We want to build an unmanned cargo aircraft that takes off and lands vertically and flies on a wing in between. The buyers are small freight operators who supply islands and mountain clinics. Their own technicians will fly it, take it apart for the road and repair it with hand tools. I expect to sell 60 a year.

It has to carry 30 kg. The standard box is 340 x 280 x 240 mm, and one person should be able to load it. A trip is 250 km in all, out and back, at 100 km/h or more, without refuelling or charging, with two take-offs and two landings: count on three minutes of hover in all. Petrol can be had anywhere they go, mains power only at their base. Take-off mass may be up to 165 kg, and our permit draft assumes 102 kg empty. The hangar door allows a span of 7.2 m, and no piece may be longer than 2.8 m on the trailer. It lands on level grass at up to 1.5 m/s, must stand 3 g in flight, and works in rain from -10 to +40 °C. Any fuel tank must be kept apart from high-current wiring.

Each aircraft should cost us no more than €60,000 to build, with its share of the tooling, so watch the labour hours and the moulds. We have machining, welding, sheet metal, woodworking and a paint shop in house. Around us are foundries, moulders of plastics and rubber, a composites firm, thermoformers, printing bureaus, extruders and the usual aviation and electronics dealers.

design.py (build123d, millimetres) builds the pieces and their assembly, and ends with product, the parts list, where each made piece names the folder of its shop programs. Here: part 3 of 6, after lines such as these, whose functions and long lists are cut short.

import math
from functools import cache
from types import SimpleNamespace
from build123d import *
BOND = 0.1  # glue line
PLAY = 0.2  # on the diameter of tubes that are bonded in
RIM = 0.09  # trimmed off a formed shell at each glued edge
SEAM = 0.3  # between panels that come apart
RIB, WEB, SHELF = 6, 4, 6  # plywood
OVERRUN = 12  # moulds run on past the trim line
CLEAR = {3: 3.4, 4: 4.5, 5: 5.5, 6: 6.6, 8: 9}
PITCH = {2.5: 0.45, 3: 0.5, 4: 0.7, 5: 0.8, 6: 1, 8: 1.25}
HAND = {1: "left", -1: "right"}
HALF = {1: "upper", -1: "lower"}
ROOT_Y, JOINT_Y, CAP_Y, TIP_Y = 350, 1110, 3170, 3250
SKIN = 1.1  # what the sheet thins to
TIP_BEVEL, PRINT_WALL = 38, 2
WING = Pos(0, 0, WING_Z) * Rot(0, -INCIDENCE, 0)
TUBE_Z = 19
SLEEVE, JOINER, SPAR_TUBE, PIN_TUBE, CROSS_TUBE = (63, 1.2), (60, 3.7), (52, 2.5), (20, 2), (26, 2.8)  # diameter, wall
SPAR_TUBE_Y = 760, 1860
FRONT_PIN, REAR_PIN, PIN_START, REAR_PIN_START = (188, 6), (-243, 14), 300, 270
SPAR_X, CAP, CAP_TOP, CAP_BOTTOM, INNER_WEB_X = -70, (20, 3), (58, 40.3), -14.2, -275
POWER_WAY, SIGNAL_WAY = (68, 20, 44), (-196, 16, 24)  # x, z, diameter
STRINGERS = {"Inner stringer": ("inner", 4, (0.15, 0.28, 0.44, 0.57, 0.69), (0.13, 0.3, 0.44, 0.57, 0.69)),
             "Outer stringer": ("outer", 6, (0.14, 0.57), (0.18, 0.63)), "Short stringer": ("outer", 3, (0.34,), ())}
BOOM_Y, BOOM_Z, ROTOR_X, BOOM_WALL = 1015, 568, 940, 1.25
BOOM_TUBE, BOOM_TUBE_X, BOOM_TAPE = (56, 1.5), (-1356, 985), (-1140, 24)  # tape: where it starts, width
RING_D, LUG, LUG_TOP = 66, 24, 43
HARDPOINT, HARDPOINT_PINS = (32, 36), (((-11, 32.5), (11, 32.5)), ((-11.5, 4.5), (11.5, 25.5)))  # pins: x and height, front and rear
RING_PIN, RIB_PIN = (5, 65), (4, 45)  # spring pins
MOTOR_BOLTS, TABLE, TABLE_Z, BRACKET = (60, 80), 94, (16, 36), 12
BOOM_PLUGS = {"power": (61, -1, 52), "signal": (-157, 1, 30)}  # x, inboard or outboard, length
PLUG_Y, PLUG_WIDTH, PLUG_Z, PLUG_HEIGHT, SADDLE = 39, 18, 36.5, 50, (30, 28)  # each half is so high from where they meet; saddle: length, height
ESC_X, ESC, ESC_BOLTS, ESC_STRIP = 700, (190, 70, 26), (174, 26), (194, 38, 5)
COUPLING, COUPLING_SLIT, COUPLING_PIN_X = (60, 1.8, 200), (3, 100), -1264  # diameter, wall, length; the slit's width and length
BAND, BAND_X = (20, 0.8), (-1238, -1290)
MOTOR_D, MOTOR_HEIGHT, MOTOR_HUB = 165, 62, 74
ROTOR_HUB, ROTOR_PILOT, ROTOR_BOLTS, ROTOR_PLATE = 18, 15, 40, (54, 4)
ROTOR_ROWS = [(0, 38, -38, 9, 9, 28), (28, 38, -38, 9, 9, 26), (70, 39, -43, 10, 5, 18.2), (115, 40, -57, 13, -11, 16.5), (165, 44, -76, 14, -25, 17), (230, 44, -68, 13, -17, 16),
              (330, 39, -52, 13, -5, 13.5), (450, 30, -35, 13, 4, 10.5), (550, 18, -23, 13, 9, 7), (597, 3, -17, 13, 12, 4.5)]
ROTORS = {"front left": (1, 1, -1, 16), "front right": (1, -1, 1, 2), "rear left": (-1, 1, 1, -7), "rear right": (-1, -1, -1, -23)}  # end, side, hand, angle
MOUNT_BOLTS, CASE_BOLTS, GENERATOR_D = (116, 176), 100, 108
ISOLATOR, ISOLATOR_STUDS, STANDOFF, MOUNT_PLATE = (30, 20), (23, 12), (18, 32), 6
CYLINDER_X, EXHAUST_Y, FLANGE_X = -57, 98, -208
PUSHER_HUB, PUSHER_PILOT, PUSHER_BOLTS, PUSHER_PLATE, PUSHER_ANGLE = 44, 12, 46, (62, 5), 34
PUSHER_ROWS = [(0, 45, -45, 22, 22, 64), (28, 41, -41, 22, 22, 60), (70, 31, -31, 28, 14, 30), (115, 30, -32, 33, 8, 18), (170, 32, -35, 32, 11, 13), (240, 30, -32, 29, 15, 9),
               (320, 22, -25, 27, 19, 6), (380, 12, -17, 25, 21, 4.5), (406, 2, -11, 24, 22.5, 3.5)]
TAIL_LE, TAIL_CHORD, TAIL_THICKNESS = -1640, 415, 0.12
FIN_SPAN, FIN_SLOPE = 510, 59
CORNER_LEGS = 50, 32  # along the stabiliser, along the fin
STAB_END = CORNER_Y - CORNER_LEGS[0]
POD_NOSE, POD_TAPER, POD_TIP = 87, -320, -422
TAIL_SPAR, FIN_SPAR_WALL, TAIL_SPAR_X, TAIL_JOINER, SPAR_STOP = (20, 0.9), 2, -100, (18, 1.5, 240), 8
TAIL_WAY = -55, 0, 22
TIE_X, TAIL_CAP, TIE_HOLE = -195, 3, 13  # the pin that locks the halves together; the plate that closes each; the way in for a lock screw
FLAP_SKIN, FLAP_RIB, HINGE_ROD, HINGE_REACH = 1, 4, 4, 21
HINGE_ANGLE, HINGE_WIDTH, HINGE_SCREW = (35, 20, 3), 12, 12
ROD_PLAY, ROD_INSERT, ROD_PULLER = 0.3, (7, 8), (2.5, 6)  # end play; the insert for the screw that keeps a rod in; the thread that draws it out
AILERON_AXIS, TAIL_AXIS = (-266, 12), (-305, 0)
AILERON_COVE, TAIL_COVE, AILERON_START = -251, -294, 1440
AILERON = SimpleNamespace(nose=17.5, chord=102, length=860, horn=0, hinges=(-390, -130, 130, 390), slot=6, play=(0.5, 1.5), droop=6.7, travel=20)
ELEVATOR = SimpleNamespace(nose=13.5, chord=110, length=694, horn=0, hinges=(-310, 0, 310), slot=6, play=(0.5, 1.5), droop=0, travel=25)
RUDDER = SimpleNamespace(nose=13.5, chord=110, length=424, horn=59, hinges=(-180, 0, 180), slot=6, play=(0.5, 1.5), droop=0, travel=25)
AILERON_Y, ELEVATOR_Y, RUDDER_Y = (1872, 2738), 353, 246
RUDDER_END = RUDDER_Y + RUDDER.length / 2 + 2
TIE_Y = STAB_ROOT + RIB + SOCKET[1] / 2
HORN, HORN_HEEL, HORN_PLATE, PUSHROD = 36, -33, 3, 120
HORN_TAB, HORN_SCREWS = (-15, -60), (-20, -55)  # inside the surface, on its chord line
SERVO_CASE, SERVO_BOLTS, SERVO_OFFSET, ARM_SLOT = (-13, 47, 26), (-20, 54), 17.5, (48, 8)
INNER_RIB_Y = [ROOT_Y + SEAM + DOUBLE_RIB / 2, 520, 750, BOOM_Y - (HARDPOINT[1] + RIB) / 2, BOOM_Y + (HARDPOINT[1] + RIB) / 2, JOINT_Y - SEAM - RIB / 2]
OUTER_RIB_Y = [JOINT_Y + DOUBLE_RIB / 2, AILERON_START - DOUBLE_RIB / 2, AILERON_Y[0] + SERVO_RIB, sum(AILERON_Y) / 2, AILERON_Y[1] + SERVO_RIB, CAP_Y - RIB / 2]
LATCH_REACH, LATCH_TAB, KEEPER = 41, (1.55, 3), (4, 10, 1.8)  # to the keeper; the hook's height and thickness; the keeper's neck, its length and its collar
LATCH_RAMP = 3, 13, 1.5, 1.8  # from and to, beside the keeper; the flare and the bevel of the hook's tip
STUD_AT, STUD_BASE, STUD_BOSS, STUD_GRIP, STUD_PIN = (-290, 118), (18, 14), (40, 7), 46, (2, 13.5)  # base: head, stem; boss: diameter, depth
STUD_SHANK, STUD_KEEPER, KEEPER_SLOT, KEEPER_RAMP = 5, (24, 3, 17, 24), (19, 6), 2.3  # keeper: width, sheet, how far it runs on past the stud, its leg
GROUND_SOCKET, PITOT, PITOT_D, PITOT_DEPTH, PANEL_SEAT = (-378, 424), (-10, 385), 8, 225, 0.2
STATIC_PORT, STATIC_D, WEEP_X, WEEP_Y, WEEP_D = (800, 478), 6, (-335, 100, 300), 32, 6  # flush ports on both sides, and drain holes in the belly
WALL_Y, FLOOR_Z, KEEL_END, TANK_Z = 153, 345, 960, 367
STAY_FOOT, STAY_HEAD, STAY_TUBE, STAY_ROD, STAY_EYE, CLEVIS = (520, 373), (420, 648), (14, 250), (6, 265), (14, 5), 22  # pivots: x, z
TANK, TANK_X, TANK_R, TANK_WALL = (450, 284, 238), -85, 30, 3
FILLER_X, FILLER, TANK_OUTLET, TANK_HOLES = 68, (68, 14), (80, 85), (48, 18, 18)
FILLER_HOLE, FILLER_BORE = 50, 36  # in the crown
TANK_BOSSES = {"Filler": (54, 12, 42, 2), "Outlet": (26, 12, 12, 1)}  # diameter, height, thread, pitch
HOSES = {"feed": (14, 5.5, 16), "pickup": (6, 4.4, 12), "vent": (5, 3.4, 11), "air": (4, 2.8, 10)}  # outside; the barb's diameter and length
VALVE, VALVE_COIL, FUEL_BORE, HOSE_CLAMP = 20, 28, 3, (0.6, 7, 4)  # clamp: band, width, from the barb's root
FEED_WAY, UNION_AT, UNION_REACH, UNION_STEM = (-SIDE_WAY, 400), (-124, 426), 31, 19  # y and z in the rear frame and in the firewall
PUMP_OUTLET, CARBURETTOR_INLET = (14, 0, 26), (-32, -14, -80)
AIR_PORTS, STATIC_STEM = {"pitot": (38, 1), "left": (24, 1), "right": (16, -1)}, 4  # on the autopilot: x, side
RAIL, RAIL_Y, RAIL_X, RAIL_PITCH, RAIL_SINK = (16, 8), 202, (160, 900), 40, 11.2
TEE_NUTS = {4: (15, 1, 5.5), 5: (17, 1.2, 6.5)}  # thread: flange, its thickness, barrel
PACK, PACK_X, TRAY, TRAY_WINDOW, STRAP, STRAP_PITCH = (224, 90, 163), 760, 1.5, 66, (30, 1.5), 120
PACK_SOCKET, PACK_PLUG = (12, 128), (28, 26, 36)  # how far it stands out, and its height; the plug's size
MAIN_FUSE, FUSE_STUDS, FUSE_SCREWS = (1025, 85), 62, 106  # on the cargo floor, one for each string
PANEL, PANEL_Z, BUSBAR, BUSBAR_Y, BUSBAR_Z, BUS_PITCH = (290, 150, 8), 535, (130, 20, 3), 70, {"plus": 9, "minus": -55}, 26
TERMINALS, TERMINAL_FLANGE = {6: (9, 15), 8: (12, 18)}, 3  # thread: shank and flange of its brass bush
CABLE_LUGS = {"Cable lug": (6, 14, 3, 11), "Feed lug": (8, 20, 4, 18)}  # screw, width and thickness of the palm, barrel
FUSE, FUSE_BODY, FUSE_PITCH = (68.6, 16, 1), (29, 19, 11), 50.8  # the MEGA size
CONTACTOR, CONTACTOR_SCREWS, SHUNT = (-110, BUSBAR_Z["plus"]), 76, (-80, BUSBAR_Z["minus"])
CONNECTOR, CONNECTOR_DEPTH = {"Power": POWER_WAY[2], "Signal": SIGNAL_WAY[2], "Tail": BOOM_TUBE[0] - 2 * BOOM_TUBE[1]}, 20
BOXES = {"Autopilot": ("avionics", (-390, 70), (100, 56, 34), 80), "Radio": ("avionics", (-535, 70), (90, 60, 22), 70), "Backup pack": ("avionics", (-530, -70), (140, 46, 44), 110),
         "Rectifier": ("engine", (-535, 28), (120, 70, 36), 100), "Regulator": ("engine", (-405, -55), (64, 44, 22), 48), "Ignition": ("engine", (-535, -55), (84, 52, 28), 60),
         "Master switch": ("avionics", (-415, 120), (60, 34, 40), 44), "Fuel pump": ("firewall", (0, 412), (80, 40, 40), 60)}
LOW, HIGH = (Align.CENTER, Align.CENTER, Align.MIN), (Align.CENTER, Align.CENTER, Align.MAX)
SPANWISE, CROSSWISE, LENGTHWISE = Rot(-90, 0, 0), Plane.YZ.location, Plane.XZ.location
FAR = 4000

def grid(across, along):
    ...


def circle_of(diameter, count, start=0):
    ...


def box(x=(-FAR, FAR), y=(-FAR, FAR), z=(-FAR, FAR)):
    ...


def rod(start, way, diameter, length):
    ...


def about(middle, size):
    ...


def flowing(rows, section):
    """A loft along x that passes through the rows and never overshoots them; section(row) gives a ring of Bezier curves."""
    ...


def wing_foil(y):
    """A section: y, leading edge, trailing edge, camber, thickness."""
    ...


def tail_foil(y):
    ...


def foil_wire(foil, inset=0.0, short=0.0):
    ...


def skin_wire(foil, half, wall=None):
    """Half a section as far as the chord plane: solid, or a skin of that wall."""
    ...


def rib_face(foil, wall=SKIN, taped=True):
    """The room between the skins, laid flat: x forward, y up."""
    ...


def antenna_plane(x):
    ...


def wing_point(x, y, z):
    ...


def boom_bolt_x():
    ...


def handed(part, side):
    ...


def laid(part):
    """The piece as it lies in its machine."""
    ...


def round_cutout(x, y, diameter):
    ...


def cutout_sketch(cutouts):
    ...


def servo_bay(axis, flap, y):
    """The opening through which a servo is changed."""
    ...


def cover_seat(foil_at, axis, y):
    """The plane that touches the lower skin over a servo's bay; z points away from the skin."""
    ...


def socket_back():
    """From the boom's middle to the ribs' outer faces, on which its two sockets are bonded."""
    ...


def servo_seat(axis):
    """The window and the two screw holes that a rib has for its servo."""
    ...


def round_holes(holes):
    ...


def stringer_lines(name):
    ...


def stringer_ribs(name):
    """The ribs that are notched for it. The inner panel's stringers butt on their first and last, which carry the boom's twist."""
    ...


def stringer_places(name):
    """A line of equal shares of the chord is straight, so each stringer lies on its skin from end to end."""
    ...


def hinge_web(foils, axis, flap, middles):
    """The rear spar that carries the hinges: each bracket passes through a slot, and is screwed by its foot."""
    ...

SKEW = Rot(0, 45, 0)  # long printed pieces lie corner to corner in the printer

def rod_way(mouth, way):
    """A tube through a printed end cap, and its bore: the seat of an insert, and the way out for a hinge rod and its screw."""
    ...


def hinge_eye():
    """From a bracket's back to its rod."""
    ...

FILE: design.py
# ---------------------------------------------------------------- blades and engine mount

def blade_section(row):
    """Upper and lower face from the leading to the trailing edge; at the hub they are alike."""
    radius, lead, trail, lead_z, trail_z, thickness, shaped = row

    def face(half):
        poles = ((0, 0), (0, half * 0.62 + 0.15 * shaped), (0.5, half * 0.52 + 0.25 * shaped), (1, half * (0.62 - 0.42 * shaped)), (1, 0))
        return [(radius, lead + (trail - lead) * s, lead_z + (trail_z - lead_z) * s + thickness * depth) for s, depth in poles]

    return [face(1), face(-1)[::-1]]


def blade_loft(rows):
    return flowing([(*row, min(row[0] / 115, 1)) for row in rows], blade_section)


def blade_body(rows, hub, hand=1):
    """Both blades, with the hub's two flats; hand 1 turns anticlockwise seen from the side that it pulls to."""
    with BuildPart() as blade:
        add(blade_loft(rows))
        add(box(x=(-1, 75), z=(hub, FAR)), mode=Mode.SUBTRACT)
        add(box(x=(-1, 75), z=(-FAR, 0)), mode=Mode.SUBTRACT)
    with BuildPart() as body, PolarLocations(0, 2):
        add(blade.part)
    return handed(body.part, hand)


def make_rotor(hand):
    with BuildPart() as rotor:
        add(blade_body(ROTOR_ROWS, ROTOR_HUB, hand))
        with Locations((0, 0, ROTOR_HUB)):
            Hole((ROTOR_PILOT + PLAY) / 2)
            with Locations(circle_of(ROTOR_BOLTS, 4, 45)):
                Hole(CLEAR[5] / 2)
    return rotor.part


def make_pusher():
    with BuildPart() as propeller:
        add(blade_body(PUSHER_ROWS, PUSHER_HUB))
        with Locations((0, 0, PUSHER_HUB)):
            Hole((PUSHER_PILOT + PLAY) / 2)
            with Locations(circle_of(PUSHER_BOLTS, 6)):
                Hole(CLEAR[6] / 2)
    return propeller.part


def make_clamp_plate(size, pilot, bolts, screw):
    with BuildPart() as plate:
        with BuildSketch():
            Circle(size[0] / 2)
            Circle((pilot + 0.4) / 2, mode=Mode.SUBTRACT)
            with Locations(bolts):
                Circle(CLEAR[screw] / 2, mode=Mode.SUBTRACT)
        extrude(amount=size[1] / 2, both=True)
    return plate.part


def make_rotor_plate():
    return make_clamp_plate(ROTOR_PLATE, ROTOR_PILOT, circle_of(ROTOR_BOLTS, 4, 45), 5)


def make_pusher_plate():
    return make_clamp_plate(PUSHER_PLATE, PUSHER_PILOT, circle_of(PUSHER_BOLTS, 6), 6)


def make_engine_plate():
    with BuildPart() as plate:
        with BuildSketch():
            RectangleRounded(MOUNT_BOLTS[0] + 30, MOUNT_BOLTS[1] + 30, 15)
            Circle(GENERATOR_D / 2 + 2, mode=Mode.SUBTRACT)
            with Locations(grid(*MOUNT_BOLTS)):
                Circle(CLEAR[8] / 2, mode=Mode.SUBTRACT)
            with Locations(grid(CASE_BOLTS, CASE_BOLTS)):
                Circle(CLEAR[6] / 2, mode=Mode.SUBTRACT)
            with Locations((0, -80), (0, 80)):
                SlotOverall(70, 22, mode=Mode.SUBTRACT)
        extrude(amount=MOUNT_PLATE / 2, both=True)
    return plate.part


def make_standoff():
    with BuildPart() as standoff:
        with BuildSketch():
            RegularPolygon(STANDOFF[0] / 2, 6, major_radius=False)
            Circle(4, mode=Mode.SUBTRACT)
        extrude(amount=STANDOFF[1])
    return standoff.part


# ---------------------------------------------------------------- tail

DIAGONAL = Rot(0, 0, 45)  # the tail's skins lie corner to corner on the forming table


def stabiliser_cutouts(half):
    ends = [(0, side * (stabiliser_span()[1] - RIM + 100), 1000, 200, 4) for side in HAND]
    locks = [round_cutout(TIE_X, side * (ELEVATOR_Y - TIE_Y), TIE_HOLE) for side in HAND]  # the outer one is a drain
    return [*ends, (TAIL_COVE - 100, 0, 200, 2000, 4)] + [servo_bay(TAIL_AXIS, ELEVATOR, 0), *locks] * (half < 0)


def stabiliser_span():
    """From the elevator's horn, to which the skins are symmetric."""
    return about(0, 2 * (STAB_END - ELEVATOR_Y))


def make_stabiliser_skin(half):
    with BuildPart() as skin:
        loft([Face(skin_wire(tail_foil(y), half, SKIN)) for y in about(0, stabiliser_span()[1] * 2 + OVERRUN)], ruled=True)
        add(box(z=about(0, 2 * RIM)), mode=Mode.SUBTRACT)
        extrude(cutout_sketch(stabiliser_cutouts(half)), amount=100, both=True, mode=Mode.SUBTRACT)
    return laid(DIAGONAL * skin.part)


def fin_blade(wall):
    start = CORNER_LEGS[1] - OVERRUN - bool(wall)
    return Solid.extrude(Face(foil_wire(tail_foil(start), wall, wall)), (0, FIN_SPAN - start - wall, 0))


def fin_pod(wall):
    """Its nose is bonded to the tube; under the fin it stands clear."""
    radius, nose = (BOOM_TUBE[0] + 3 * BOND) / 2 + SKIN - wall, POD_NOSE + OVERRUN + bool(wall)
    with BuildPart() as pod:
        with BuildSketch(Plane.XZ.offset(-FIN_SPAN)):
            with BuildLine():
                Polyline((POD_TIP + wall, 5 - wall), (POD_TIP + wall, 0), (nose, 0), (nose, radius), (25, radius), (5, radius + 0.7), (POD_TAPER, radius + 0.7))
                TangentArc((POD_TAPER, radius + 0.7), (POD_TIP + wall, 5 - wall), tangent=(-1, 0))
            make_face()
        revolve(axis=Axis((0, FIN_SPAN, 0), (1, 0, 0)))
    return pod.part

@cache
def fin_body(half, wall=0.0):
    """One side of a fin with the pod that holds the tail tube; both run on past the trim lines."""
    with BuildPart() as body:
        add(fin_blade(wall))
        add(fin_pod(wall))
        add(box(z=(-0.5 * half * bool(wall), half * FAR)), mode=Mode.INTERSECT)
    return body.part


def fin_cutouts(half):
    ends = [(0, CORNER_LEGS[1] + RIM - 100, 1000, 200, 4), (POD_NOSE + 100, FIN_SPAN, 200, 400, 4)]
    return [(TAIL_COVE - 100, RUDDER_END - 500, 200, 1000, 4), *ends] + [servo_bay(TAIL_AXIS, RUDDER, RUDDER_Y)] * (half < 0)


def make_fin_skin(half, side):
    with BuildPart() as skin:
        add(fin_body(half))
        add(fin_body(half, SKIN), mode=Mode.SUBTRACT)
        for x in ((3 - TAIL_CHORD, POD_TAPER - 10), (-8, 0)):  # the sheet draws round the square corners between fin and pod
            add(fin_blade(0.7 * SKIN).cut(box(x=(-FAR, x[0])), box(x=(x[1], FAR))).intersect(fin_pod(0.7 * SKIN)), mode=Mode.SUBTRACT)
        add(box(z=about(0, 2 * RIM)), mode=Mode.SUBTRACT)
        extrude(cutout_sketch(fin_cutouts(half)), amount=100, both=True, mode=Mode.SUBTRACT)
    return laid(handed(DIAGONAL * skin.part, side))


def make_tail_rib(has_servo, whole=False):
    """The whole one closes the fin under the rudder, and its hinge rod stands on it."""
    with BuildPart() as rib:
        with BuildSketch():
            add(rib_face(tail_foil(0)))
            if not whole:
                with Locations((TAIL_AXIS[0] + HINGE_REACH + WEB, 0)):
                    Rectangle(200, 200, align=(Align.MAX, Align.CENTER), mode=Mode.SUBTRACT)
            add(round_holes([(TAIL_SPAR_X, 0, TAIL_SPAR[0] + PLAY), TAIL_WAY, (-245, 0, 20)] + [(-145, 0, 28), (TIE_X, 0, PIN_TUBE[0] + PLAY)] * (not has_servo)), mode=Mode.SUBTRACT)
            if has_servo:
                add(servo_seat(TAIL_AXIS), mode=Mode.SUBTRACT)
        extrude(amount=RIB / 2, both=True)
    return rib.part


def make_tail_cap():
    """Closes a half of the stabiliser at the middle, and is the inner stop of its elevator's rod."""
    with BuildPart() as cap:
        with BuildSketch():
            add(Plane.XZ.to_local_coords(Face(foil_wire(tail_foil(0), short=TAIL_CAP))))
            add(round_holes([(TAIL_SPAR_X, 0, TAIL_SPAR[0] + PLAY), (TIE_X, 0, PIN_TUBE[0] + 3 * PLAY)]), mode=Mode.SUBTRACT)
        extrude(amount=TAIL_CAP / 2, both=True)
    return cap.part


def make_elevator_web():
    return hinge_web([tail_foil(y) for y in (ELEVATOR_Y + dy for dy in stabiliser_span())], TAIL_AXIS, ELEVATOR, [ELEVATOR_Y])


def make_rudder_web():
    return hinge_web([tail_foil(y) for y in (CORNER_LEGS[1], RUDDER_END)], TAIL_AXIS, RUDDER, [RUDDER_Y])


def corner_body(wall=0.0):
    """The tail's section carried round the corner, in the stabiliser's axes about the corner line."""
    turn = math.radians(FIN_SLOPE)
    mitre = Plane((0, 0, 0), z_dir=(0, math.cos(turn / 2), -math.sin(turn / 2)))
    section = Face(foil_wire(tail_foil(0), wall, 10 * wall))
    level = Solid.extrude(Pos(0, wall - CORNER_LEGS[0]) * section, (0, 100, 0)).cut(mitre * box(z=(0, FAR)))
    sloping = (Rot(-FIN_SLOPE, 0, 0) * Solid.extrude(Pos(0, CORNER_LEGS[1] - wall) * section, (0, -100, 0))).cut(mitre * box(z=(-FAR, 0)))
    return level.fuse(sloping)


def make_tail_corner(side):
    """The rods of rudder and elevator are drawn out through it."""
    down = Rot(-FIN_SLOPE, 0, 0)
    ways = [down * solid for solid in rod_way((TAIL_AXIS[0], CORNER_LEGS[1], 0), (0, -1, 0))], rod_way((TAIL_AXIS[0], -CORNER_LEGS[0], 0), (0, 1, 0))
    with BuildPart() as corner:
        add(corner_body())
        add(corner_body(PRINT_WALL).cut(box(x=about(TAIL_SPAR_X, 32)), *(tube for tube, _ in ways)), mode=Mode.SUBTRACT)
        for turn, way, leg in ((Location(), -1, CORNER_LEGS[0]), (down, 1, CORNER_LEGS[1])):
            add(turn * rod((TAIL_SPAR_X, way * SPAR_STOP, 0), (0, way, 0), TAIL_SPAR[0] + 2 * PLAY, leg), mode=Mode.SUBTRACT)
            for x in (TAIL_WAY[0], TIE_X):  # the elevator's lead, and a powder escape
                add(turn * rod((x, way * (leg - PRINT_WALL - 1), 0), (0, way, 0), TAIL_WAY[2], 6), mode=Mode.SUBTRACT)
        for _, bore in ways:
            add(bore, mode=Mode.SUBTRACT)
    return laid(SKEW * handed(corner.part, side))


# ---------------------------------------------------------------- bought parts

def tapped(size, start, end, male=False, pitch=None):
    return {"male": male, "d": size, "pitch": pitch or PITCH[size], "from": list(start), "to": list(end)}


def barb(hose, root, way):
    return rod(root, way, *HOSES[hose][1:])


def make_cap_screw(size, length):
    head, key = {3: (5.5, 2.5), 4: (7, 3), 5: (8.5, 4), 6: (10, 5), 8: (13, 6)}[size]
    with BuildPart() as screw:
        Cylinder(head / 2, size, align=LOW)
        Cylinder(size / 2, length, align=HIGH)
        with BuildSketch(Plane.XY.offset(size)):
            RegularPolygon(key / 2, 6, major_radius=False)
        extrude(amount=-0.55 * size, mode=Mode.SUBTRACT)
    return screw.part


def make_rail_screw():
    with BuildPart() as screw:
        Cone(2.5, 5.6, 3.1, align=HIGH)
        Cylinder(2.5, 16, align=HIGH)
    return screw.part


def make_button_screw(size, length):
    head, height = {3: (5.7, 1.65), 4: (7.6, 2.2), 5: (9.5, 2.75)}[size]
    with BuildPart() as screw:
        with BuildSketch(Plane.XZ):
            with BuildLine():
                Polyline((0.4 * size, height), (0, height), (0, -length), (size / 2, -length), (size / 2, 0), (head / 2, 0), (head / 2, 0.15 * height))
                RadiusArc((head / 2, 0.15 * height), (0.4 * size, height), -1.2 * size)
            make_face()
        revolve(axis=Axis.Z)
    return screw.part


def make_bush(bore, outside, length):
    """An insert, or without a bore a set screw; it hangs from z = 0."""
    with BuildPart() as bush:
        Cylinder(outside / 2, length, align=HIGH)
        if bore:
            Hole(bore / 2)
        else:
            with BuildSketch():
                RegularPolygon(outside / 4, 6, major_radius=False)
            extrude(amount=-0.4 * length, mode=Mode.SUBTRACT)
    return bush.part


def make_band_clamp():
    """Its bolt lies across x."""
    (width, band), radius = BAND, COUPLING[0] / 2
    with BuildPart() as clamp:
        Cylinder(radius + band, width)
        with Locations([(radius + 2, y) for y in (-11, 11)]):
            Cylinder(4.5, width)
        add(rod((radius + 3.5, -22, 0), (0, 1, 0), 5, 44))
        add(rod((radius + 3.5, 16, 0), (0, 1, 0), 9, 6))
        Hole(radius)
    return clamp.part


def make_lock_nut(size):
    flats, body, height = {4: (7, 3.2, 5), 5: (8, 4.7, 6.2), 8: (13, 6.8, 9.2)}[size]
    with BuildPart() as nut:
        with BuildSketch():
            RegularPolygon(flats / 2, 6, major_radius=False)
        extrude(amount=body)
        Cylinder(0.46 * flats, height, align=LOW)
        Hole(size / 2)
    return nut.part


def make_ring(bore, outside, height):
    with BuildPart() as ring:
        Cylinder(outside / 2, height, align=LOW)
        Hole(bore / 2)
    return ring.part


# The lift motor, from its base up: 24 teeth, 28 magnets
BEARING_Z, TOWER_D, STATOR_D, STATOR_Z = (6, 38), 52, 146, (22, 46)


def make_motor_base():
    with BuildPart() as base:
        Cylinder(MOTOR_D / 2, 13, align=LOW)
        chamfer(base.edges().group_by(Axis.Z)[0], 4)
        add(rod((0, 0, 5), (0, 0, 1), MOTOR_D - 12, 10), mode=Mode.SUBTRACT)
        Cylinder(TOWER_D / 2, BEARING_Z[1] + 12, align=LOW)
        with Locations(grid(*MOTOR_BOLTS)):
            Cylinder(7, 14, align=LOW)
            Hole(3)
        with Locations(circle_of(110, 4)):
            Hole(13)
        with Locations((0, 0, 8.5)), PolarLocations(MOTOR_D / 2, 12, 15):  # vents
            Box(16, 24, 4, mode=Mode.SUBTRACT)
        Hole(18)
        for z, height in ((0, BEARING_Z[0] + 12), (BEARING_Z[1], 12)):
            add(rod((0, 0, z), (0, 0, 1), 42, height), mode=Mode.SUBTRACT)
    return base.part


def make_motor_stator():
    with BuildPart() as stator:
        with BuildSketch(Plane.XY.offset(STATOR_Z[0])):
            with PolarLocations(60, 24):
                Rectangle(24, 6)
            with PolarLocations(71, 24):
                Rectangle(3, 15)
            Circle(51)
            with PolarLocations(37, 8):
                Circle(8, mode=Mode.SUBTRACT)
            Circle(TOWER_D / 2, mode=Mode.SUBTRACT)
        extrude(amount=STATOR_Z[1] - STATOR_Z[0])
    return stator.part


def make_motor_winding():
    height = STATOR_Z[1] - STATOR_Z[0]
    with BuildPart() as coil:
        with Locations((60.5, 0, sum(STATOR_Z) / 2)):
            Box(17, 13, height + 9)
            Box(17, 6.1, height + 0.1, mode=Mode.SUBTRACT)
    with BuildPart() as winding:
        add(Pos(0, 0, STATOR_Z[0] - 6) * make_ring(106, 116, 3))
        with PolarLocations(0, 24):
            add(coil.part)
    return winding.part


def make_motor_bell():
    with BuildPart() as bell:
        with BuildSketch(Plane.XZ):
            Polygon((0, 4), (10, 4), (10, BEARING_Z[1] + 12), (13, BEARING_Z[1] + 12), (13, 55), (78, 55), (78, 14), (MOTOR_D / 2, 14), (MOTOR_D / 2, MOTOR_HEIGHT - 5), (MOTOR_D / 2 - 5, MOTOR_HEIGHT),
                    (28, MOTOR_HEIGHT), (28, MOTOR_HUB), (ROTOR_PILOT / 2, MOTOR_HUB), (ROTOR_PILOT / 2, MOTOR_HUB + ROTOR_HUB + 5), (0, MOTOR_HUB + ROTOR_HUB + 5), align=None)
        revolve(axis=Axis.Z)
        with BuildSketch(Plane.XY.offset(54)), PolarLocations(53, 8):
            SlotOverall(36, 20)
        extrude(amount=10, mode=Mode.SUBTRACT)
        with Locations((0, 0, 52.5)), PolarLocations(MOTOR_D / 2, 12):
            Box(14, 26, 4, mode=Mode.SUBTRACT)
        with Locations([(x, y, MOTOR_HUB) for x, y in circle_of(ROTOR_BOLTS, 4, 45)]):
            Hole(2.5, 14)
    return bell.part


def make_motor_magnets():
    with BuildPart() as magnets:
        with BuildSketch(Plane.XY.offset(STATOR_Z[0] - 1)):
            Circle(78)
            Circle(STATOR_D / 2 + 1, mode=Mode.SUBTRACT)
            with PolarLocations(75, 28):
                Rectangle(4, 3, mode=Mode.SUBTRACT)
        extrude(amount=STATOR_Z[1] - STATOR_Z[0] + 2)
    return magnets.part


def make_esc():
    length, width, height = ESC
    with BuildPart() as esc:
        with BuildSketch():
            RectangleRounded(length, width, 8)
        extrude(amount=3)
        add(box(about(0, length - 28), about(0, width), (0, height - 6)))
        with Locations((-22, 0, height - 6)), GridLocations(12, 0, 9, 1):
            Box(5, width, 6, align=LOW)
        add(box((36, length / 2 - 14), about(0, width), (0, height - 2)))
        with Locations(grid(*ESC_BOLTS)):
            Hole(CLEAR[4] / 2)
    return esc.part


def make_servo():
    """z is the output axis; the flange lies on z = 0."""
    back, front, width = SERVO_CASE
    with BuildPart() as servo:
        add(box((back, front), about(0, width), (-42, 10)))
        fillet(servo.edges().filter_by(Axis.Z), 2)
        add(box((SERVO_BOLTS[0] - 5, SERVO_BOLTS[1] + 5), about(0, width), (0, 3)))
        Cylinder(9, 13, align=LOW)
        add(rod((0, 0, 5), (0, 0, 1), 8.1, 10), mode=Mode.SUBTRACT)
        with Locations([(x, 0) for x in SERVO_BOLTS]):
            Hole(CLEAR[4] / 2)
    return servo.part


def make_servo_arm():
    top = SERVO_OFFSET + HORN_PLATE / 2
    with BuildPart() as arm:
        with BuildSketch(Plane.XY.offset(top)):
            Polygon((0, -7), (HORN, -4.5), (HORN, 4.5), (0, 7), align=None)
            Circle(7)
            with Locations((HORN, 0)):
                Circle(4.5)
                Circle(1.5, mode=Mode.SUBTRACT)
        extrude(amount=-HORN_PLATE)
        add(rod((0, 0, 13.1), (0, 0, 1), 14, 4))
        add(rod((0, 0, 5.1), (0, 0, 1), 8, 10))
    return arm.part


def make_pushrod():
    with BuildPart() as link:
        add(rod((0, 0, 0), (1, 0, 0), 3, PUSHROD))
        for x, way in ((0, 1), (PUSHROD, -1)):
            add(rod((x, 0, 0), (way, 0, 0), 5.6, 22))
            add(rod((x, 0, -3), (0, 0, 1), 9, 6))
            add(rod((x, 0, -3), (0, 0, 1), 4.1, 6), mode=Mode.SUBTRACT)
    return link.part


def make_link_stud():
    with BuildPart() as stud:
        Cylinder(1.5, 4, align=HIGH)
        Cylinder(2, 6.4, align=LOW)
        add(rod((0, 0, 6.4), (0, 0, 1), 7, 3))
    return stud.part


# The engine: x = 0 on its mounting face, on the crank's axis.

def make_crankcase():
    with BuildPart() as case:
        with BuildSketch(Plane.YZ):
            RectangleRounded(CASE_BOLTS + 24, CASE_BOLTS + 24, 12)
        extrude(amount=-12)
        add(rod((0, 0, 0), (-1, 0, 0), 116, 114))
        add(Solid.make_cone(44, 27, 44, Plane((-114, 0, 0), z_dir=(-1, 0, 0))))
        add(rod((CYLINDER_X, -152, 0), (0, 1, 0), 76, 304))
        with BuildSketch(*(Plane.XZ.offset(side * y) for side in HAND for y in range(70, 152, 10))), Locations((CYLINDER_X, 0)):
            RectangleRounded(112, 124, 22)
        extrude(amount=1.5, both=True)
        for side in HAND:
            add(box(about(CYLINDER_X, 64), about(side * EXHAUST_Y, 48), (0, 66)))
        add(box((-100, -20), (-18, 18), (0, 86)))
        add(box((-86, -28), (-26, 26), (-66, 0)))
        add(rod((-16, 0, 0), (-1, 0, 0), 25.1, 150), mode=Mode.SUBTRACT)
        with Locations(Plane.YZ), Locations(grid(CASE_BOLTS, CASE_BOLTS)):
            Hole(3, 12)
    return case.part


def make_cylinder_head():
    """z points outward along the cylinder."""
    with BuildPart() as head:
        with BuildSketch():
            RectangleRounded(104, 108, 22)
        extrude(amount=10)
        with Locations((0, 0, 10)), GridLocations(13, 0, 7, 1):
            Box(4, 84, 20, align=LOW)
        Cylinder(19, 24, align=LOW)
        Cylinder(10, 56, align=LOW)
        add(rod((-11, 0, 50), (1, 0, 0), 17, 46))
    return head.part


def make_exhaust():
    with BuildPart() as stack:
        with BuildSketch():
            RectangleRounded(64, 48, 10)
        extrude(amount=10)
        with Locations((0, 0, 10)):
            Cone(22, 18, 40, align=LOW)
        Cylinder(18, 182, align=LOW)
        add(rod((0, 0, 148), (0, 0, 1), 39, 34))  # the sleeve on its mouth
        add(rod((0, 0, 10), (0, 0, 1), 33, 180), mode=Mode.SUBTRACT)
    return stack.part


def make_starter():
    with BuildPart() as starter:
        add(rod((-10, 0, 116), (-1, 0, 0), 60, 124))
        add(rod((-134, 0, 110), (-1, 0, 0), 36, 14))
        add(rod((-148, 0, 108), (-1, 0, 0), 14, 32))
        add(rod((-151, 0, 108), (-1, 0, 0), 24, 9))
        add(box((-96, -24), (-16, 16), (86, 100)))
    return starter.part


def make_generator():
    with BuildPart() as generator:
        add(rod((0, 0, 0), (1, 0, 0), GENERATOR_D, 44))
        with Locations(Plane.YZ.offset(44)), PolarLocations(36, 8):
            Hole(9, 10)
    return generator.part


def make_carburettor():
    """With its throttle servo and air filter."""
    with BuildPart() as carburettor:
        add(box((-82, -32), (-24, 24), (-108, -66)))
        add(rod((CYLINDER_X, 0, -108), (0, 0, -1), 66, 34))
        add(box((-78, -38), (24, 46), (-110, -72)))
        add(barb("feed", CARBURETTOR_INLET, (1, 0, 0)))
    return carburettor.part


def make_crank():
    with BuildPart() as crank:
        add(rod((-16.1, 0, 0), (-1, 0, 0), 25, 150))
        add(rod((-162, 0, 0), (-1, 0, 0), 70, -FLANGE_X - 162))
        with BuildSketch(Plane.YZ.offset(-164)):
            Circle(92)
            with PolarLocations(93, 60):
                Rectangle(5, 4.5)
            with PolarLocations(62, 6):
                Circle(18, mode=Mode.SUBTRACT)
        extrude(amount=-8)
        add(rod((FLANGE_X, 0, 0), (-1, 0, 0), PUSHER_PILOT, PUSHER_HUB + 22))
        for y, z in circle_of(PUSHER_BOLTS, 6):
            add(rod((FLANGE_X, y, z), (1, 0, 0), 6, 16), mode=Mode.SUBTRACT)
    return crank.part


def make_isolator():
    with BuildPart() as isolator:
        Cylinder(ISOLATOR[0] / 2, ISOLATOR[1], align=LOW)
        add(rod((0, 0, -ISOLATOR_STUDS[0]), (0, 0, 1), 8, ISOLATOR[1] + sum(ISOLATOR_STUDS)))
    return isolator.part


def air_port(port):
    (x, side), (_, width, height) = AIR_PORTS[port], BOXES["Autopilot"][2]
    return Vector(x, side * width / 2, height - 11)


def pump_inlet():
    """In line with the union's elbow."""
    return Vector(BOXES["Fuel pump"][2][0] / 2, UNION_AT[1] - BOXES["Fuel pump"][1][1], UNION_REACH)


def make_box(name):
    size, pitch = BOXES[name][2:]
    with BuildPart() as unit:
        with BuildSketch():
            RectangleRounded(*size[:2], 5)
        extrude(amount=size[2])
        if name in ("Rectifier", "Regulator"):
            with Locations((0, 0, size[2])), GridLocations(0, 9, 1, 5):
                Box(size[0], 5, 10, align=HIGH, mode=Mode.SUBTRACT)
        if name == "Master switch":
            add(box(about(0, 24), about(0, 14), (size[2], size[2] + 6)))
        if name == "Autopilot":  # on a damped base
            add(box(z=(9, 14)), mode=Mode.SUBTRACT)
            with Locations([(x, y, 8) for x, y in grid(size[0] - 18, size[1] - 18)]):
                Cylinder(6, 7, align=LOW)
            add([barb("air", air_port(port), (0, side, 0)) for port, (_, side) in AIR_PORTS.items()])
        if name == "Fuel pump":  # its outlet lies in a step, so that the hose to the engine is long enough to flex
            add(box(x=about(PUMP_OUTLET[0], 24), z=(PUMP_OUTLET[2], FAR)), mode=Mode.SUBTRACT)
            add([barb("feed", pump_inlet(), (1, 0, 0)), barb("feed", PUMP_OUTLET, (0, 0, 1))])
        with Locations([(x, 0) for x in about(0, pitch)]):
            Cylinder(2, 8, align=LOW, mode=Mode.SUBTRACT)
    return unit.part


def make_pack():
    with BuildPart() as pack:
        Box(*PACK, align=LOW)
        fillet(pack.edges(), 5)
        add(box((0, PACK[0] / 2 + PACK_SOCKET[0]), about(0, PACK_PLUG[1]), about(PACK_SOCKET[1], PACK_PLUG[2])))
        add(Pos(PACK[0] / 2 + PACK_SOCKET[0], 0, PACK_SOCKET[1]) * plug_nose(PLAY), mode=Mode.SUBTRACT)
    return pack.part


def plug_nose(play=0.0):
    return box((-PACK_SOCKET[0] - play, 0), about(0, PACK_PLUG[1] - 8 + play), about(0, PACK_PLUG[2] - 8 + play))


def make_pack_plug():
    """Pulled for charging; with all four out, nothing in the aircraft has more than one pack's 50 V."""
    with BuildPart() as plug:
        add(box((0, PACK_PLUG[0]), about(0, PACK_PLUG[1]), about(0, PACK_PLUG[2])))
        fillet(plug.edges().filter_by(Axis.X), 4)
        add(plug_nose())
    return plug.part


def make_contactor():
    with BuildPart() as contactor:
        with BuildSketch():
            SlotOverall(90, 24, rotation=90)
        extrude(amount=5)
        Cylinder(29, 60, align=LOW)
        with Locations((-14, 0), (14, 0)):
            Cylinder(7, 74, align=LOW)
        with Locations([(0, y) for y in about(0, CONTACTOR_SCREWS)]):
            Hole(CLEAR[5] / 2)
    return contactor.part


def make_stud_block(body, studs):
    """The holder of a fuse, or a shunt: so high are its body and its two studs."""
    with BuildPart() as holder:
        Box(FUSE_SCREWS + 14, 34, 5, align=LOW)
        Box(FUSE_SCREWS - 14, 34, body, align=LOW)
        with Locations([(x, 0) for x in about(0, FUSE_STUDS)]):
            Cylinder(7, studs, align=LOW)
        with Locations([(x, 0) for x in about(0, FUSE_SCREWS)]):
            Hole(CLEAR[5] / 2)
    return holder.part


def make_terminal(size):
    shank, flange = TERMINALS[size]
    with BuildPart() as bush:
        Cylinder(flange / 2, TERMINAL_FLANGE, align=LOW)
        Cylinder(shank / 2, PANEL[2] - 0.5, align=HIGH)
        Hole(size / 2)
    return bush.part


def make_branch_fuse():
    with BuildPart() as fuse:
        with Locations((FUSE_PITCH / 2, 0)):
            Box(*FUSE, align=LOW)
            Box(*FUSE_BODY, align=LOW)
        with Locations((0, 0), (FUSE_PITCH, 0)):
            Hole(CLEAR[6] / 2)
    return fuse.part


def make_cable_lug(name):
    screw, width, palm, barrel = CABLE_LUGS[name]
    with BuildPart() as lug:
        add(box((-width / 2, screw + 5), about(0, width), (0, palm)))
        add(rod((screw + 3, 0, barrel / 2 + BOND), (1, 0, 0), barrel, 23 - screw))
        Hole(CLEAR[screw] / 2)
    return lug.part


def make_tank_boss(name, hole):
    diameter, height, thread, _ = TANK_BOSSES[name]
    with BuildPart() as boss:
        Cylinder(diameter / 2, height, align=LOW)
        Cylinder((hole - PLAY) / 2, TANK_WALL, align=HIGH)
        Hole(thread / 2)
    return boss.part


def neck_length():
    """From the filler's boss to just above the crown."""
    return math.ceil(antenna_plane(FILLER_X).origin.Z - TANK_Z - TANK[2] - FILLER[1] - TANK_BOSSES["Filler"][1] + 1.5)


def make_filler_neck():
    _, depth, thread, _ = TANK_BOSSES["Filler"]
    with BuildPart() as neck:
        add(rod((0, 0, -depth - TANK_WALL), (0, 0, 1), thread, neck_length() + depth + TANK_WALL))
        Cylinder(FILLER_HOLE / 2 - 1, 4, align=LOW)
        Hole(FILLER_BORE / 2)
    return neck.part


def make_filler_cap():
    with BuildPart() as cap:
        add(make_fitting(FILLER_HOLE + 4, 3, FILLER_BORE, 12))
        add(box(about(0, 26), about(0, 4), (0, 3)), mode=Mode.SUBTRACT)
    return cap.part


def make_level_sender():
    with BuildPart() as sender:
        add(make_fitting(24, 8, 12, 15, HOSES["vent"][1:]))
        Cylinder(4, TANK[2] + 4, align=HIGH)
    return sender.part


def make_tank_valve():
    """Its spring shuts it whenever the 12 V rail is off. It lies low enough to pass the main frame with the tank."""
    half, depth = VALVE / 2, TANK_BOSSES["Outlet"][1] + TANK_WALL
    with BuildPart() as valve:
        Box(VALVE, VALVE, VALVE, align=LOW)
        fillet(valve.edges().filter_by(Axis.Z), 2)
        add(rod((0, half, half), (0, 1, 0), VALVE - 2, VALVE_COIL))
        Cylinder(TANK_BOSSES["Outlet"][2] / 2, depth, align=HIGH)
        add([barb("pickup", (0, 0, -depth), (0, 0, -1)), barb("feed", (0, -half, half), (0, -1, 0))])
        add(rod((0, 0, half + 2), (0, 0, -1), FUEL_BORE, 50), mode=Mode.SUBTRACT)
        add(rod((0, 0, half), (0, -1, 0), FUEL_BORE - 0.5, 50), mode=Mode.SUBTRACT)
    return valve.part


def make_fuel_union():
    """A steel elbow through the firewall; z = 0 on the heat shield."""
    with BuildPart() as union:
        with BuildSketch():
            RegularPolygon(8.5, 6, major_radius=False)
        extrude(amount=4)
        Cylinder(5, UNION_REACH, align=LOW)
        with Locations((0, 0, UNION_REACH)):
            Box(12, 12, 12)
        Cylinder(6, UNION_STEM, align=HIGH)
        add([barb("feed", (0, 0, -UNION_STEM), (0, 0, -1)), barb("feed", (-6, 0, UNION_REACH), (-1, 0, 0))])
        add(rod((0, 0, UNION_REACH + 2), (0, 0, -1), FUEL_BORE + 0.5, 80), mode=Mode.SUBTRACT)
        add(rod((0, 0, UNION_REACH), (-1, 0, 0), FUEL_BORE, 50), mode=Mode.SUBTRACT)
    return union.part


def make_hose_clamp():
    band, width, _ = HOSE_CLAMP
    return make_ring(HOSES["feed"][1], HOSES["feed"][0] + 2 * band, width)


def make_static_port():
    with BuildPart() as port:
        add(make_fitting(16, 0.9, STATIC_D, STATIC_STEM))
        add(barb("air", (0, 0, -STATIC_STEM), (0, 0, -1)))
        Hole(0.75)
    return port.part


def make_tee_nut(size):
    flange, thickness, barrel = TEE_NUTS[size]
    with BuildPart() as nut:
        Cylinder(flange / 2, thickness, align=HIGH)
        Cylinder(barrel / 2, RIB - 0.5, align=LOW)
        Hole(size / 2)
    return nut.part


def make_lashing_eye():
    with BuildPart() as eye:
        Cylinder(2.5, RAIL[1] - 0.5, align=HIGH)
        Cylinder(6, 5, align=LOW)
        with Locations(Pos(0, 0, 13) * LENGTHWISE):
            Torus(8, 2.5)
    return eye.part


def make_stay(diameter, length, bore=0.0):
    """Tube or rod, along x from its eye."""
    with BuildPart() as half:
        with BuildSketch(Plane.XZ):
            Circle(STAY_EYE[0] / 2)
            Rectangle(20, 6.4, align=(Align.MIN, Align.CENTER))
            Circle(2.6, mode=Mode.SUBTRACT)
        extrude(amount=STAY_EYE[1] / 2, both=True)
        add(rod((19, 0, 0), (1, 0, 0), diameter, length - 19))
        if bore:
            add(rod((23, 0, 0), (1, 0, 0), bore, length), mode=Mode.SUBTRACT)
    return half.part


def make_fitting(head, height, stem, depth, tip=(0, 0), bore=0.0):
    """A round part that stands on a skin, with a stem through it."""
    with BuildPart() as fitting:
        Cylinder(head / 2, height, align=LOW)
        chamfer(fitting.edges().group_by(Axis.Z)[-1], min(2, height / 3))
        Cylinder(stem / 2, depth, align=HIGH)
        if tip[0]:
            Cylinder(tip[0] / 2, height + tip[1], align=LOW)
        if bore:
            Hole(bore / 2)
    return fitting.part


def make_ground_socket():
    with BuildPart() as socket:
        with BuildSketch():
            RectangleRounded(46, 22, 3)
        extrude(amount=5)
        with Locations((0, 0, 5)), GridLocations(13, 0, 3, 1):
            Hole(4, 3)
        Cylinder(6, 16, align=HIGH)
    return socket.part


def make_grommet(hole, wall, length):
    """Where cables pass a sharp edge"""
    with BuildPart() as grommet:
        Cylinder(hole / 2 + BOND, length, align=HIGH)
        Cylinder(hole / 2 + 2.5, 1.5, align=LOW)
        with Locations((0, 0, -length)):
            Cone(hole / 2, hole / 2 + wall / 3, 1.5, align=HIGH)
        Cylinder(hole / 2 - wall, 4 * length, mode=Mode.SUBTRACT)
    return grommet.part


def make_panel_nut():
    with BuildPart() as nut:
        with BuildSketch():
            RegularPolygon(9, 6, major_radius=False)
            Circle(6, mode=Mode.SUBTRACT)
        extrude(amount=6)
        with BuildSketch(Plane.XZ):
            Polygon((0, 0), (9, 0), (11, 1.6), (11, 4.4), (9, 6), (0, 6), align=None)
        revolve(mode=Mode.INTERSECT)
    return nut.part


def make_pitot():
    with BuildPart() as pitot:
        add(rod((0, 0, -PITOT_DEPTH), (0, 0, 1), 7.94, PITOT_DEPTH + 25))
        with Locations((0, 0, 25)):
            Cone(3.97, 2, 8, align=LOW)
        add(barb("air", (0, 0, -PITOT_DEPTH), (0, 0, -1)))
        Hole(0.75)
    return pitot.part


def make_latch_base():
    with BuildPart() as base:
        add(make_fitting(26, 1.5, 8, 8))
        add(rod((0, 0, -6), (0, 0, 1), 4.1, 8), mode=Mode.SUBTRACT)
    return base.part


def make_latch_tab():
    """A hook round the keeper's neck; its flared and bevelled tip draws the hatch down on its seal."""
    (foot, thickness), slot, (start, end, flare, bevel) = LATCH_TAB, KEEPER[0] + 0.8, LATCH_RAMP
    inner, outer = about(LATCH_REACH, slot)
    with BuildPart() as tab:
        with BuildSketch(Plane.XY.offset(foot)):
            with Locations((LATCH_REACH / 2, 0)):
                SlotOverall(LATCH_REACH + 18, 14)
            Polygon((outer, 0), (outer, -end), (outer + flare + thickness, -end), (LATCH_REACH + 9, 0), align=None)
            with Locations((LATCH_REACH, 0)):
                Circle(slot / 2, mode=Mode.SUBTRACT)
            Polygon((inner, 0), (inner - 2 * flare, -end), (outer + flare, -end), (outer, -start), (outer, 0), align=None, mode=Mode.SUBTRACT)
        extrude(amount=thickness)
        with BuildSketch(Plane.YZ.offset(LATCH_REACH)):
            Polygon((-start, foot), (-end, foot + bevel), (-end, foot), align=None)
        extrude(amount=10, both=True, mode=Mode.SUBTRACT)
        add(box((-7, 12), (-1.5, 1.5), (2, 10)))
        add(rod((0, 0, -5.9), (0, 0, 1), 4, 8))
    return tab.part


def make_latch_keeper():
    neck, height, collar = KEEPER
    with BuildPart() as keeper:
        Cone(5.5, 3.5, collar, align=LOW)
        add(rod((0, 0, -9), (0, 0, 1), neck, height + 9))
        add(rod((0, 0, height), (0, 0, 1), 9, 1.5))
    return keeper.part


def make_stud_base():
    with BuildPart() as base:
        add(make_fitting(STUD_BASE[0], 0.9, STUD_BASE[1], STUD_BOSS[1] + 6, bore=STUD_SHANK + BOND))
        add(rod((0, 0, -1), (0, 0, 1), STUD_BASE[1] - 2 + BOND, 3), mode=Mode.SUBTRACT)
    return base.part


def make_stud():
    """Turned by a coin; a detent in its base holds it. Its pin lies along y when shut."""
    depth = STUD_GRIP + STUD_KEEPER[1] + STUD_PIN[0] / 2
    with BuildPart() as stud:
        add(rod((0, 0, -0.95), (0, 0, 1), STUD_BASE[1] - 2, 1.8))
        add(box(y=about(0, 1.2), z=(0, 1)), mode=Mode.SUBTRACT)
        add(rod((0, 0, -0.5), (0, 0, -1), STUD_SHANK, depth + 3))
        chamfer(stud.edges().group_by(Axis.Z)[0], 1)
        add(rod((0, -STUD_PIN[1] / 2, -depth), (0, 1, 0), *STUD_PIN))
    return stud.part


def make_root_latch():
    """Its bail lies along the wing root; x points outboard, and the hook reaches back over the seam."""
    with BuildPart() as latch:
        add(box((-18, 18), (-18, 18), (0, 9)))
        with BuildSketch(Plane.XY.offset(5)):
            RectangleRounded(48, 128, 16)
            RectangleRounded(32, 112, 8, mode=Mode.SUBTRACT)
        extrude(amount=8)
        with BuildSketch(Plane.YZ), Locations((0, 15)):
            Circle(13)
            Circle(8, mode=Mode.SUBTRACT)
        extrude(amount=3, both=True)
        add(box((-66, -20), (-7, 7), (9, 12)))
        add(box((-66, -62), (-7, 7), (3, 12)))
    return latch.part


def make_root_keeper():
    with BuildPart() as keeper:
        add(box((-61.95, -50), (-12, 12), (0.35, 8.9)))
    return keeper.part


def make_connector(kind, plug):
    """The halves meet at z = 0; the plug's keyed nose enters the socket."""
    radius = (CONNECTOR[kind] - PLAY) / 2
    with BuildPart() as half:
        Cylinder(radius, CONNECTOR_DEPTH, align=LOW if plug else HIGH)
        with BuildSketch():
            Circle(radius - (3.2 if plug else 3))
            split(bisect_by=Plane.YZ.offset(radius - (5.2 if plug else 5)), keep=Keep.BOTTOM)
        extrude(amount=-10 if plug else -11, mode=Mode.ADD if plug else Mode.SUBTRACT)
    return half.part


def make_boom_connector(kind, plug):
    """The halves meet at z = 0, and x points to the boom's middle; the plug's tapered nose finds the socket as the boom is offered up."""
    length = BOOM_PLUGS[kind][2]
    with BuildPart() as half:
        add(box((-PLUG_WIDTH / 2, PLUG_WIDTH / 2 if plug else PLUG_Y - socket_back()), about(0, length), (0, -PLUG_HEIGHT if plug else PLUG_HEIGHT)))
        with BuildSketch():
            RectangleRounded(PLUG_WIDTH - (5.4 if plug else 5), length - (5.4 if plug else 5), 3)
        extrude(amount=10 if plug else 11, mode=Mode.ADD if plug else Mode.SUBTRACT)
        if plug:
            chamfer(half.edges().group_by(Axis.Z)[-1], 2)
    return half.part


# ---------------------------------------------------------------- where each copy goes, and in which order

PLACES, BODIES, JOINS, JOINTS, LOOPS, STOPS, DRIVES = {}, {"airframe": []}, [], [], [], [], []
FORE, AFT, OUT, IN, UP, DOWN = (1, 0, 0), (-1, 0, 0), (0, 1, 0), (0, -1, 0), (0, 0, 1), (0, 0, -1)
FLIP = Rot(180, 0, 0)


class Jig:
    """Places copies in one set of axes, on the left or mirrored on the right, and notes the steps of their assembly."""

    def __init__(self, frame=Location(), side=1, steps=None):
        self.frame, self.side, self.steps = frame, side, [] if steps is None else steps

    def at(self, place):
        """The same steps, in other axes."""
        return Jig(self.frame * place, self.side, self.steps)

    def aside(self, place=Location()):
        """A sub-assembly, built apart."""
        return Jig(self.frame * place, self.side)

    def point(self, *xyz):
        p = (self.frame * Pos(*xyz)).position
        return [p.X, self.side * p.Y, p.Z]

    def way(self, xyz):
        return [a - b for a, b in zip(self.point(*xyz), self.point(0, 0, 0))]

    def copy(self, piece, place=Location(), body="airframe", glue=(), flat=False):
        """A flat piece is its own mirror image about its xy plane, any other about its xz plane."""
        jig = self.at(place)
        z = Vector(jig.way(UP)) * (self.side if flat else 1)
        PLACES.setdefault(piece, []).append(Plane(jig.point(0, 0, 0), jig.way(FORE), z).location)
        name = f"{piece}-{len(PLACES[piece])}"
        BODIES.setdefault(body, []).append(name)
        JOINS.extend([name, other, "glue"] for other in glue)
        return name

    def step(self, names, way=None, travel=0):
        self.steps.append({"put": names, **({"from": self.way(way), "travel": travel} if way else {})})

    def put(self, piece, place=Location(), way=None, travel=0, **how):
        """One step: a copy at the place, or at each of a list of places."""
        names = [self.copy(piece, p, **how) for p in (place if isinstance(place, list) else [place])]
        self.step(names, way, travel)
        return names if isinstance(place, list) else names[0]

    def plate(self, *args, **how):
        return self.put(*args, flat=True, **how)

    def screws(self, size, length, points, **how):
        """Cap screws whose heads bear at the points; they come from +z."""
        return self.put(f"Screw M{size}x{length}", [Pos(*p) for p in points], UP, length + 2, **how)

    def washers(self, piece, points):
        return self.put(piece, [Pos(*p) for p in points], UP, 10)

    def nuts(self, size, points):
        return self.put(f"Nut M{size}", [Pos(*p) * FLIP for p in points], DOWN, 14)

    def press(self, piece, seat, into, travel=15):
        JOINS.append([self.at(seat.location).put(piece, Location(), UP, travel), into, "press"])

    def join(self, name, other, way, travel):
        self.steps.append({"group": name, "steps": other.steps})
        self.step([f"@{name}"], way, travel)

    def hinge(self, name, body, at, axis, on="airframe", **more):
        JOINTS.append({"name": name, "type": "hinge", "on": on, "moves": body, "at": self.point(*at), "axis": self.way(axis), **more})


def bond(name, *others):
    JOINS.extend([name, other, "glue"] for other in others)


def ribs_at(y):
    return Pos(0, y, 0) * LENGTHWISE


def along_span(x=0.0, z=0.0):
    """Axes of a spar web: x along the span, y up."""
    return Pos(x, 0, z) * CROSSWISE

def fit_servo(jig, name, axis, flap, y):
    """The servo of one surface, on the rib that is already there."""
    seat = jig.at(Pos(axis[0] + PUSHROD, y + flap.horn - SERVO_OFFSET, axis[1]))
    case, arm = seat.copy("Servo", SPANWISE), seat.copy("Servo arm", Rot(0, -flap.droop, 0) * Plane((0, 0, 0), DOWN, OUT).location, f"{name} arm")
    seat.step([case, arm], OUT, 60)
    seat.at(SPANWISE).screws(4, 16, [(x, 0, 3) for x in SERVO_BOLTS])
    seat.at(SPANWISE).nuts(4, [(x, 0, -RIB) for x in SERVO_BOLTS])
    seat.hinge(f"{name} servo", f"{name} arm", (0, SERVO_OFFSET, 0), OUT, range=[-flap.travel, flap.travel])
    DRIVES.append({"joint": f"{name} servo", "by": [case, arm], "rated": 5, "peak": 10, "speed": 350})


def fit_cover(jig, piece, foil_at, axis, y, skin):
    jig.put(piece, cover_seat(foil_at, axis, y).location, DOWN, 30, glue=[skin])


def fit_brackets(jig, axis, flap, y, web):
    places = [Plane((axis[0] + hinge_eye(), y + dy - HINGE_ANGLE[2] / 2, axis[1]), AFT, DOWN).location for dy in flap.hinges]
    jig.plate("Hinge bracket", places, FORE, 40, glue=[web])
    jig.put("Button screw M3x8", [place * Plane((HINGE_ANGLE[2] + WEB, HINGE_SCREW, 0), z_dir=FORE).location for place in places], AFT, 12)


def fit_rod_screw(jig, cap, mouth, way):
    """The set screw that keeps a hinge rod in; the rod draws out past it once it is removed."""
    seat = jig.at(Plane(mouth, FORE, way).location)
    JOINS.append([seat.put("Insert M6", Pos(0, 0, ROD_INSERT[1]), UP, 70), cap, "press"])
    seat.put("Set screw M6x6", Pos(0, 0, 6 + 2 * ROD_PLAY), UP, 70)


def fit_stringers(jig, panel, ribs):
    """Returns those that the upper skin lies on, and those of the lower."""
    under = {half: [] for half in HALF}
    for name in (name for name in STRINGERS if STRINGERS[name][0] == panel):
        for (half, _), place in zip(stringer_lines(name), stringer_places(name)):
            under[half].append(jig.at(place).put(name, Location(), FORE, 20, glue=[ribs[k - 1] for k in stringer_ribs(name)]))
    return under[1], under[-1]


def flap_stations(flap):
    """A rib at each end and one beside each bracket; a middle bracket has one on both sides, of which the horn's may be one. Those with the least play locate the surface."""
    beside = (HINGE_ANGLE[2] + FLAP_RIB) / 2
    near = beside + flap.play[0]
    inner = [near] * (0 in flap.hinges and flap.horn != 0) + [y - math.copysign(near, y) for y in flap.hinges[1:-1]]
    return inner + [end * y for y in (flap.hinges[-1] - beside - flap.play[1], (flap.length - FLAP_RIB) / 2) for end in HAND]


def fit_flap(jig, name, skin_piece, rib_piece, axis, flap, y):
    """The surface is built apart and offered up to its brackets. The horn's screws are driven from the open end, before the other ribs go in."""
    bench = jig.aside(Pos(axis[0], y, axis[1]) * Rot(0, -flap.droop, 0))
    skin = bench.put(skin_piece, body=name)
    horn_rib = bench.plate(rib_piece, ribs_at(flap.horn + (HORN_PLATE + FLAP_RIB) / 2), OUT, flap.length, body=name, glue=[skin])
    bench.plate("Horn", ribs_at(flap.horn), DOWN, 40, body=name, glue=[horn_rib])
    bench.put("Button screw M3x8", [Pos(x, flap.horn + HORN_PLATE / 2 + FLAP_RIB, 0) * SPANWISE for x in HORN_SCREWS], OUT, flap.length / 2, body=name)
    for station in flap_stations(flap):
        bench.plate(rib_piece, ribs_at(station), OUT if station > flap.horn else IN, flap.length / 2 - abs(station) + 20, body=name, glue=[skin])
    jig.join(name, bench, AFT, 60)
    jig.hinge(name, name, (axis[0], y, axis[1]), OUT)


def fit_pushrod(jig, name, axis, flap, y):
    droop = math.radians(flap.droop)
    link = jig.at(Pos(axis[0] + HORN * math.sin(droop), y + flap.horn + HORN_PLATE / 2, axis[1] - HORN * math.cos(droop)) * SPANWISE)
    link.put("Pushrod", Pos(0, 0, 3.2), UP, 12, body=f"{name} rod")
    link.step([link.copy("Link stud", Location(), name), link.copy("Link stud", Pos(PUSHROD, 0, 0), f"{name} arm")], UP, 14)
    link.hinge(f"{name} link", f"{name} rod", (PUSHROD, 0, 3.2), UP, on=f"{name} arm")
    LOOPS.append({"between": [f"{name} rod", name], "at": link.point(0, 0, 3.2), "axis": link.way(UP)})


def pin_place(pin, y):
    return Pos(wing_point(pin[0], y, pin[1])) * SPANWISE


def fit_connectors(jig, half, y, rib, kinds=("Signal",)):
    """Half of each blind-mate connector, bonded into the cable ways of an end rib."""
    for kind in kinds:
        x, z, _ = POWER_WAY if kind == "Power" else SIGNAL_WAY
        jig.put(f"{kind} {half}", Pos(x, y, z) * SPANWISE, IN if half == "plug" else OUT, 30, glue=[rib])


def boom_plug_place(kind, side=1):
    """In a boom's axes."""
    x, way, _ = BOOM_PLUGS[kind]
    return Plane((x, side * way * PLUG_Y, PLUG_Z), (0, -side * way, 0), UP).location


def build_inner_panel(side):
    world, hand = Jig(side=side), HAND[side]
    jig, boom = world.at(WING), world.at(Pos(0, BOOM_Y, BOOM_Z))
    sleeve = jig.put("Wing sleeve", Pos(0, ROOT_Y + SEAM, TUBE_Z) * SPANWISE)
    ribs = [jig.plate(f"Inner rib {k}", ribs_at(INNER_RIB_Y[k - 1]), OUT, 800, glue=[sleeve]) for k in (1, 2, 3, 4)]
    points = [boom.put(f"{end} hardpoint", Pos(x, 0, LUG_TOP), OUT, 50, glue=ribs[3:]) for end, x in zip(("Front", "Rear"), boom_bolt_x())]
    ribs.append(jig.plate("Inner rib 5", ribs_at(INNER_RIB_Y[4]), OUT, 90, glue=[sleeve, *points]))
    for point, x, pins in zip(points, boom_bolt_x(), HARDPOINT_PINS):
        for dx, dz in pins:
            boom.press("Rib pin", Plane((x + dx, -RIB_PIN[1] / 2, LUG_TOP + dz), FORE, OUT), point, RIB_PIN[1] + 5)
    ribs.append(jig.plate("Inner rib 6", ribs_at(INNER_RIB_Y[5]), OUT, 20, glue=[sleeve]))
    fit_connectors(jig, "plug", ROOT_Y + SEAM, ribs[0], ("Power", "Signal"))
    fit_connectors(jig, "socket", JOINT_Y - SEAM, ribs[5])
    for kind, rib in zip(BOOM_PLUGS, ribs[3:]):
        boom.put(f"Boom {kind} socket", boom_plug_place(kind), DOWN, 60, glue=[rib])
    world.put("Front pin", pin_place(FRONT_PIN, PIN_START), IN, 200, glue=ribs[:2])
    world.put("Inner rear spar", pin_place(REAR_PIN, REAR_PIN_START), IN, 670, glue=ribs[:4])
    web = jig.plate("Inner web", along_span(INNER_WEB_X), UP, 40, glue=ribs)
    above, below = fit_stringers(jig, "inner", ribs)
    lower = jig.put(f"Inner lower skin {hand}", Location(), DOWN, 90, glue=[*ribs, web, *below])
    tape = jig.put(f"Inner nose tape {hand}", Location(), UP, 50, glue=[lower])
    upper = jig.put(f"Inner upper skin {hand}", Location(), UP, 110, glue=[*ribs, web, *above, tape, lower])
    return world, upper


def build_outer_panel(side):
    world, hand = Jig(side=side), HAND[side]
    jig = world.at(WING)
    web = jig.plate("Spar web", along_span(SPAR_X))
    ribs = [jig.plate(f"Outer rib {k + 1}", ribs_at(y), DOWN, 90, glue=[web]) for k, y in enumerate(OUTER_RIB_Y)]
    slope = math.degrees(math.atan2(CAP_TOP[0] - CAP_TOP[1], CAP_Y - JOINT_Y))
    bottom = jig.put("Spar cap", Pos(SPAR_X, JOINT_Y + 1, CAP_BOTTOM + CAP[1] / 2) * SPANWISE, DOWN, 20, glue=[web, *ribs])
    top = jig.put("Spar cap", Pos(SPAR_X, JOINT_Y + 1, CAP_TOP[0] - CAP[1] / 2) * Rot(-slope, 0, 0) * SPANWISE, UP, 20, glue=[web, *ribs])
    jig.put("Spar tube", Pos(0, SPAR_TUBE_Y[0], TUBE_Z) * SPANWISE, IN, 780, glue=ribs[:3])
    world.put("Outer rear pin", pin_place(REAR_PIN, BOOM_Y - HARDPOINT[1] / 2 + 1), IN, 350, glue=ribs[:2])
    fit_connectors(jig, "plug", JOINT_Y, ribs[0])
    rear = jig.plate("Aileron web", along_span(AILERON_AXIS[0] + HINGE_REACH + WEB / 2), AFT, 150, glue=ribs[2:])
    ailerons = {f"{hand} {which} aileron": y for which, y in zip(("inner", "outer"), AILERON_Y)}
    for y in AILERON_Y:
        fit_brackets(jig, AILERON_AXIS, AILERON, y, rear)
    for name, y in ailerons.items():
        fit_servo(jig, name, AILERON_AXIS, AILERON, y)
    above, below = fit_stringers(jig, "outer", ribs)
    above.append(jig.put(f"Upper bead {hand}", Location(), UP, 20, glue=[top]))
    below.append(jig.put(f"Lower bead {hand}", Location(), DOWN, 20, glue=[bottom]))
    lower = jig.put(f"Outer lower skin {hand}", Location(), DOWN, 90, glue=[*ribs, rear, *below])
    tape = jig.put(f"Outer nose tape {hand}", Location(), UP, 50, glue=[lower])
    jig.put(f"Outer upper skin {hand}", Location(), UP, 110, glue=[*ribs, rear, *above, tape, lower])
    for y in AILERON_Y:
        fit_cover(jig, "Wing servo cover", wing_foil, AILERON_AXIS, y, lower)
    for name, y in ailerons.items():
        fit_flap(jig, name, "Aileron skin", "Aileron rib", AILERON_AXIS, AILERON, y)
    jig.put("Aileron rod", Pos(AILERON_AXIS[0], AILERON_START + ROD_PLAY, AILERON_AXIS[1]) * SPANWISE, OUT, CAP_Y - AILERON_START)
    for name, y in ailerons.items():
        fit_pushrod(jig, name, AILERON_AXIS, AILERON, y)
    tip = jig.put(f"Wing tip {hand}", Pos(0, CAP_Y, 0) * SKEW.inverse(), OUT, 30, glue=ribs[5:])
    fit_rod_screw(jig, tip, (AILERON_AXIS[0], CAP_Y, AILERON_AXIS[1]), OUT)
    return world


def motor_axes(end):
    return Pos(end * ROTOR_X, 0, TABLE_Z[1])


def rotor_of(end, side):
    return next((f"{name} rotor", hand, angle) for name, (e, s, hand, angle) in ROTORS.items() if (e, s) == (end, side))
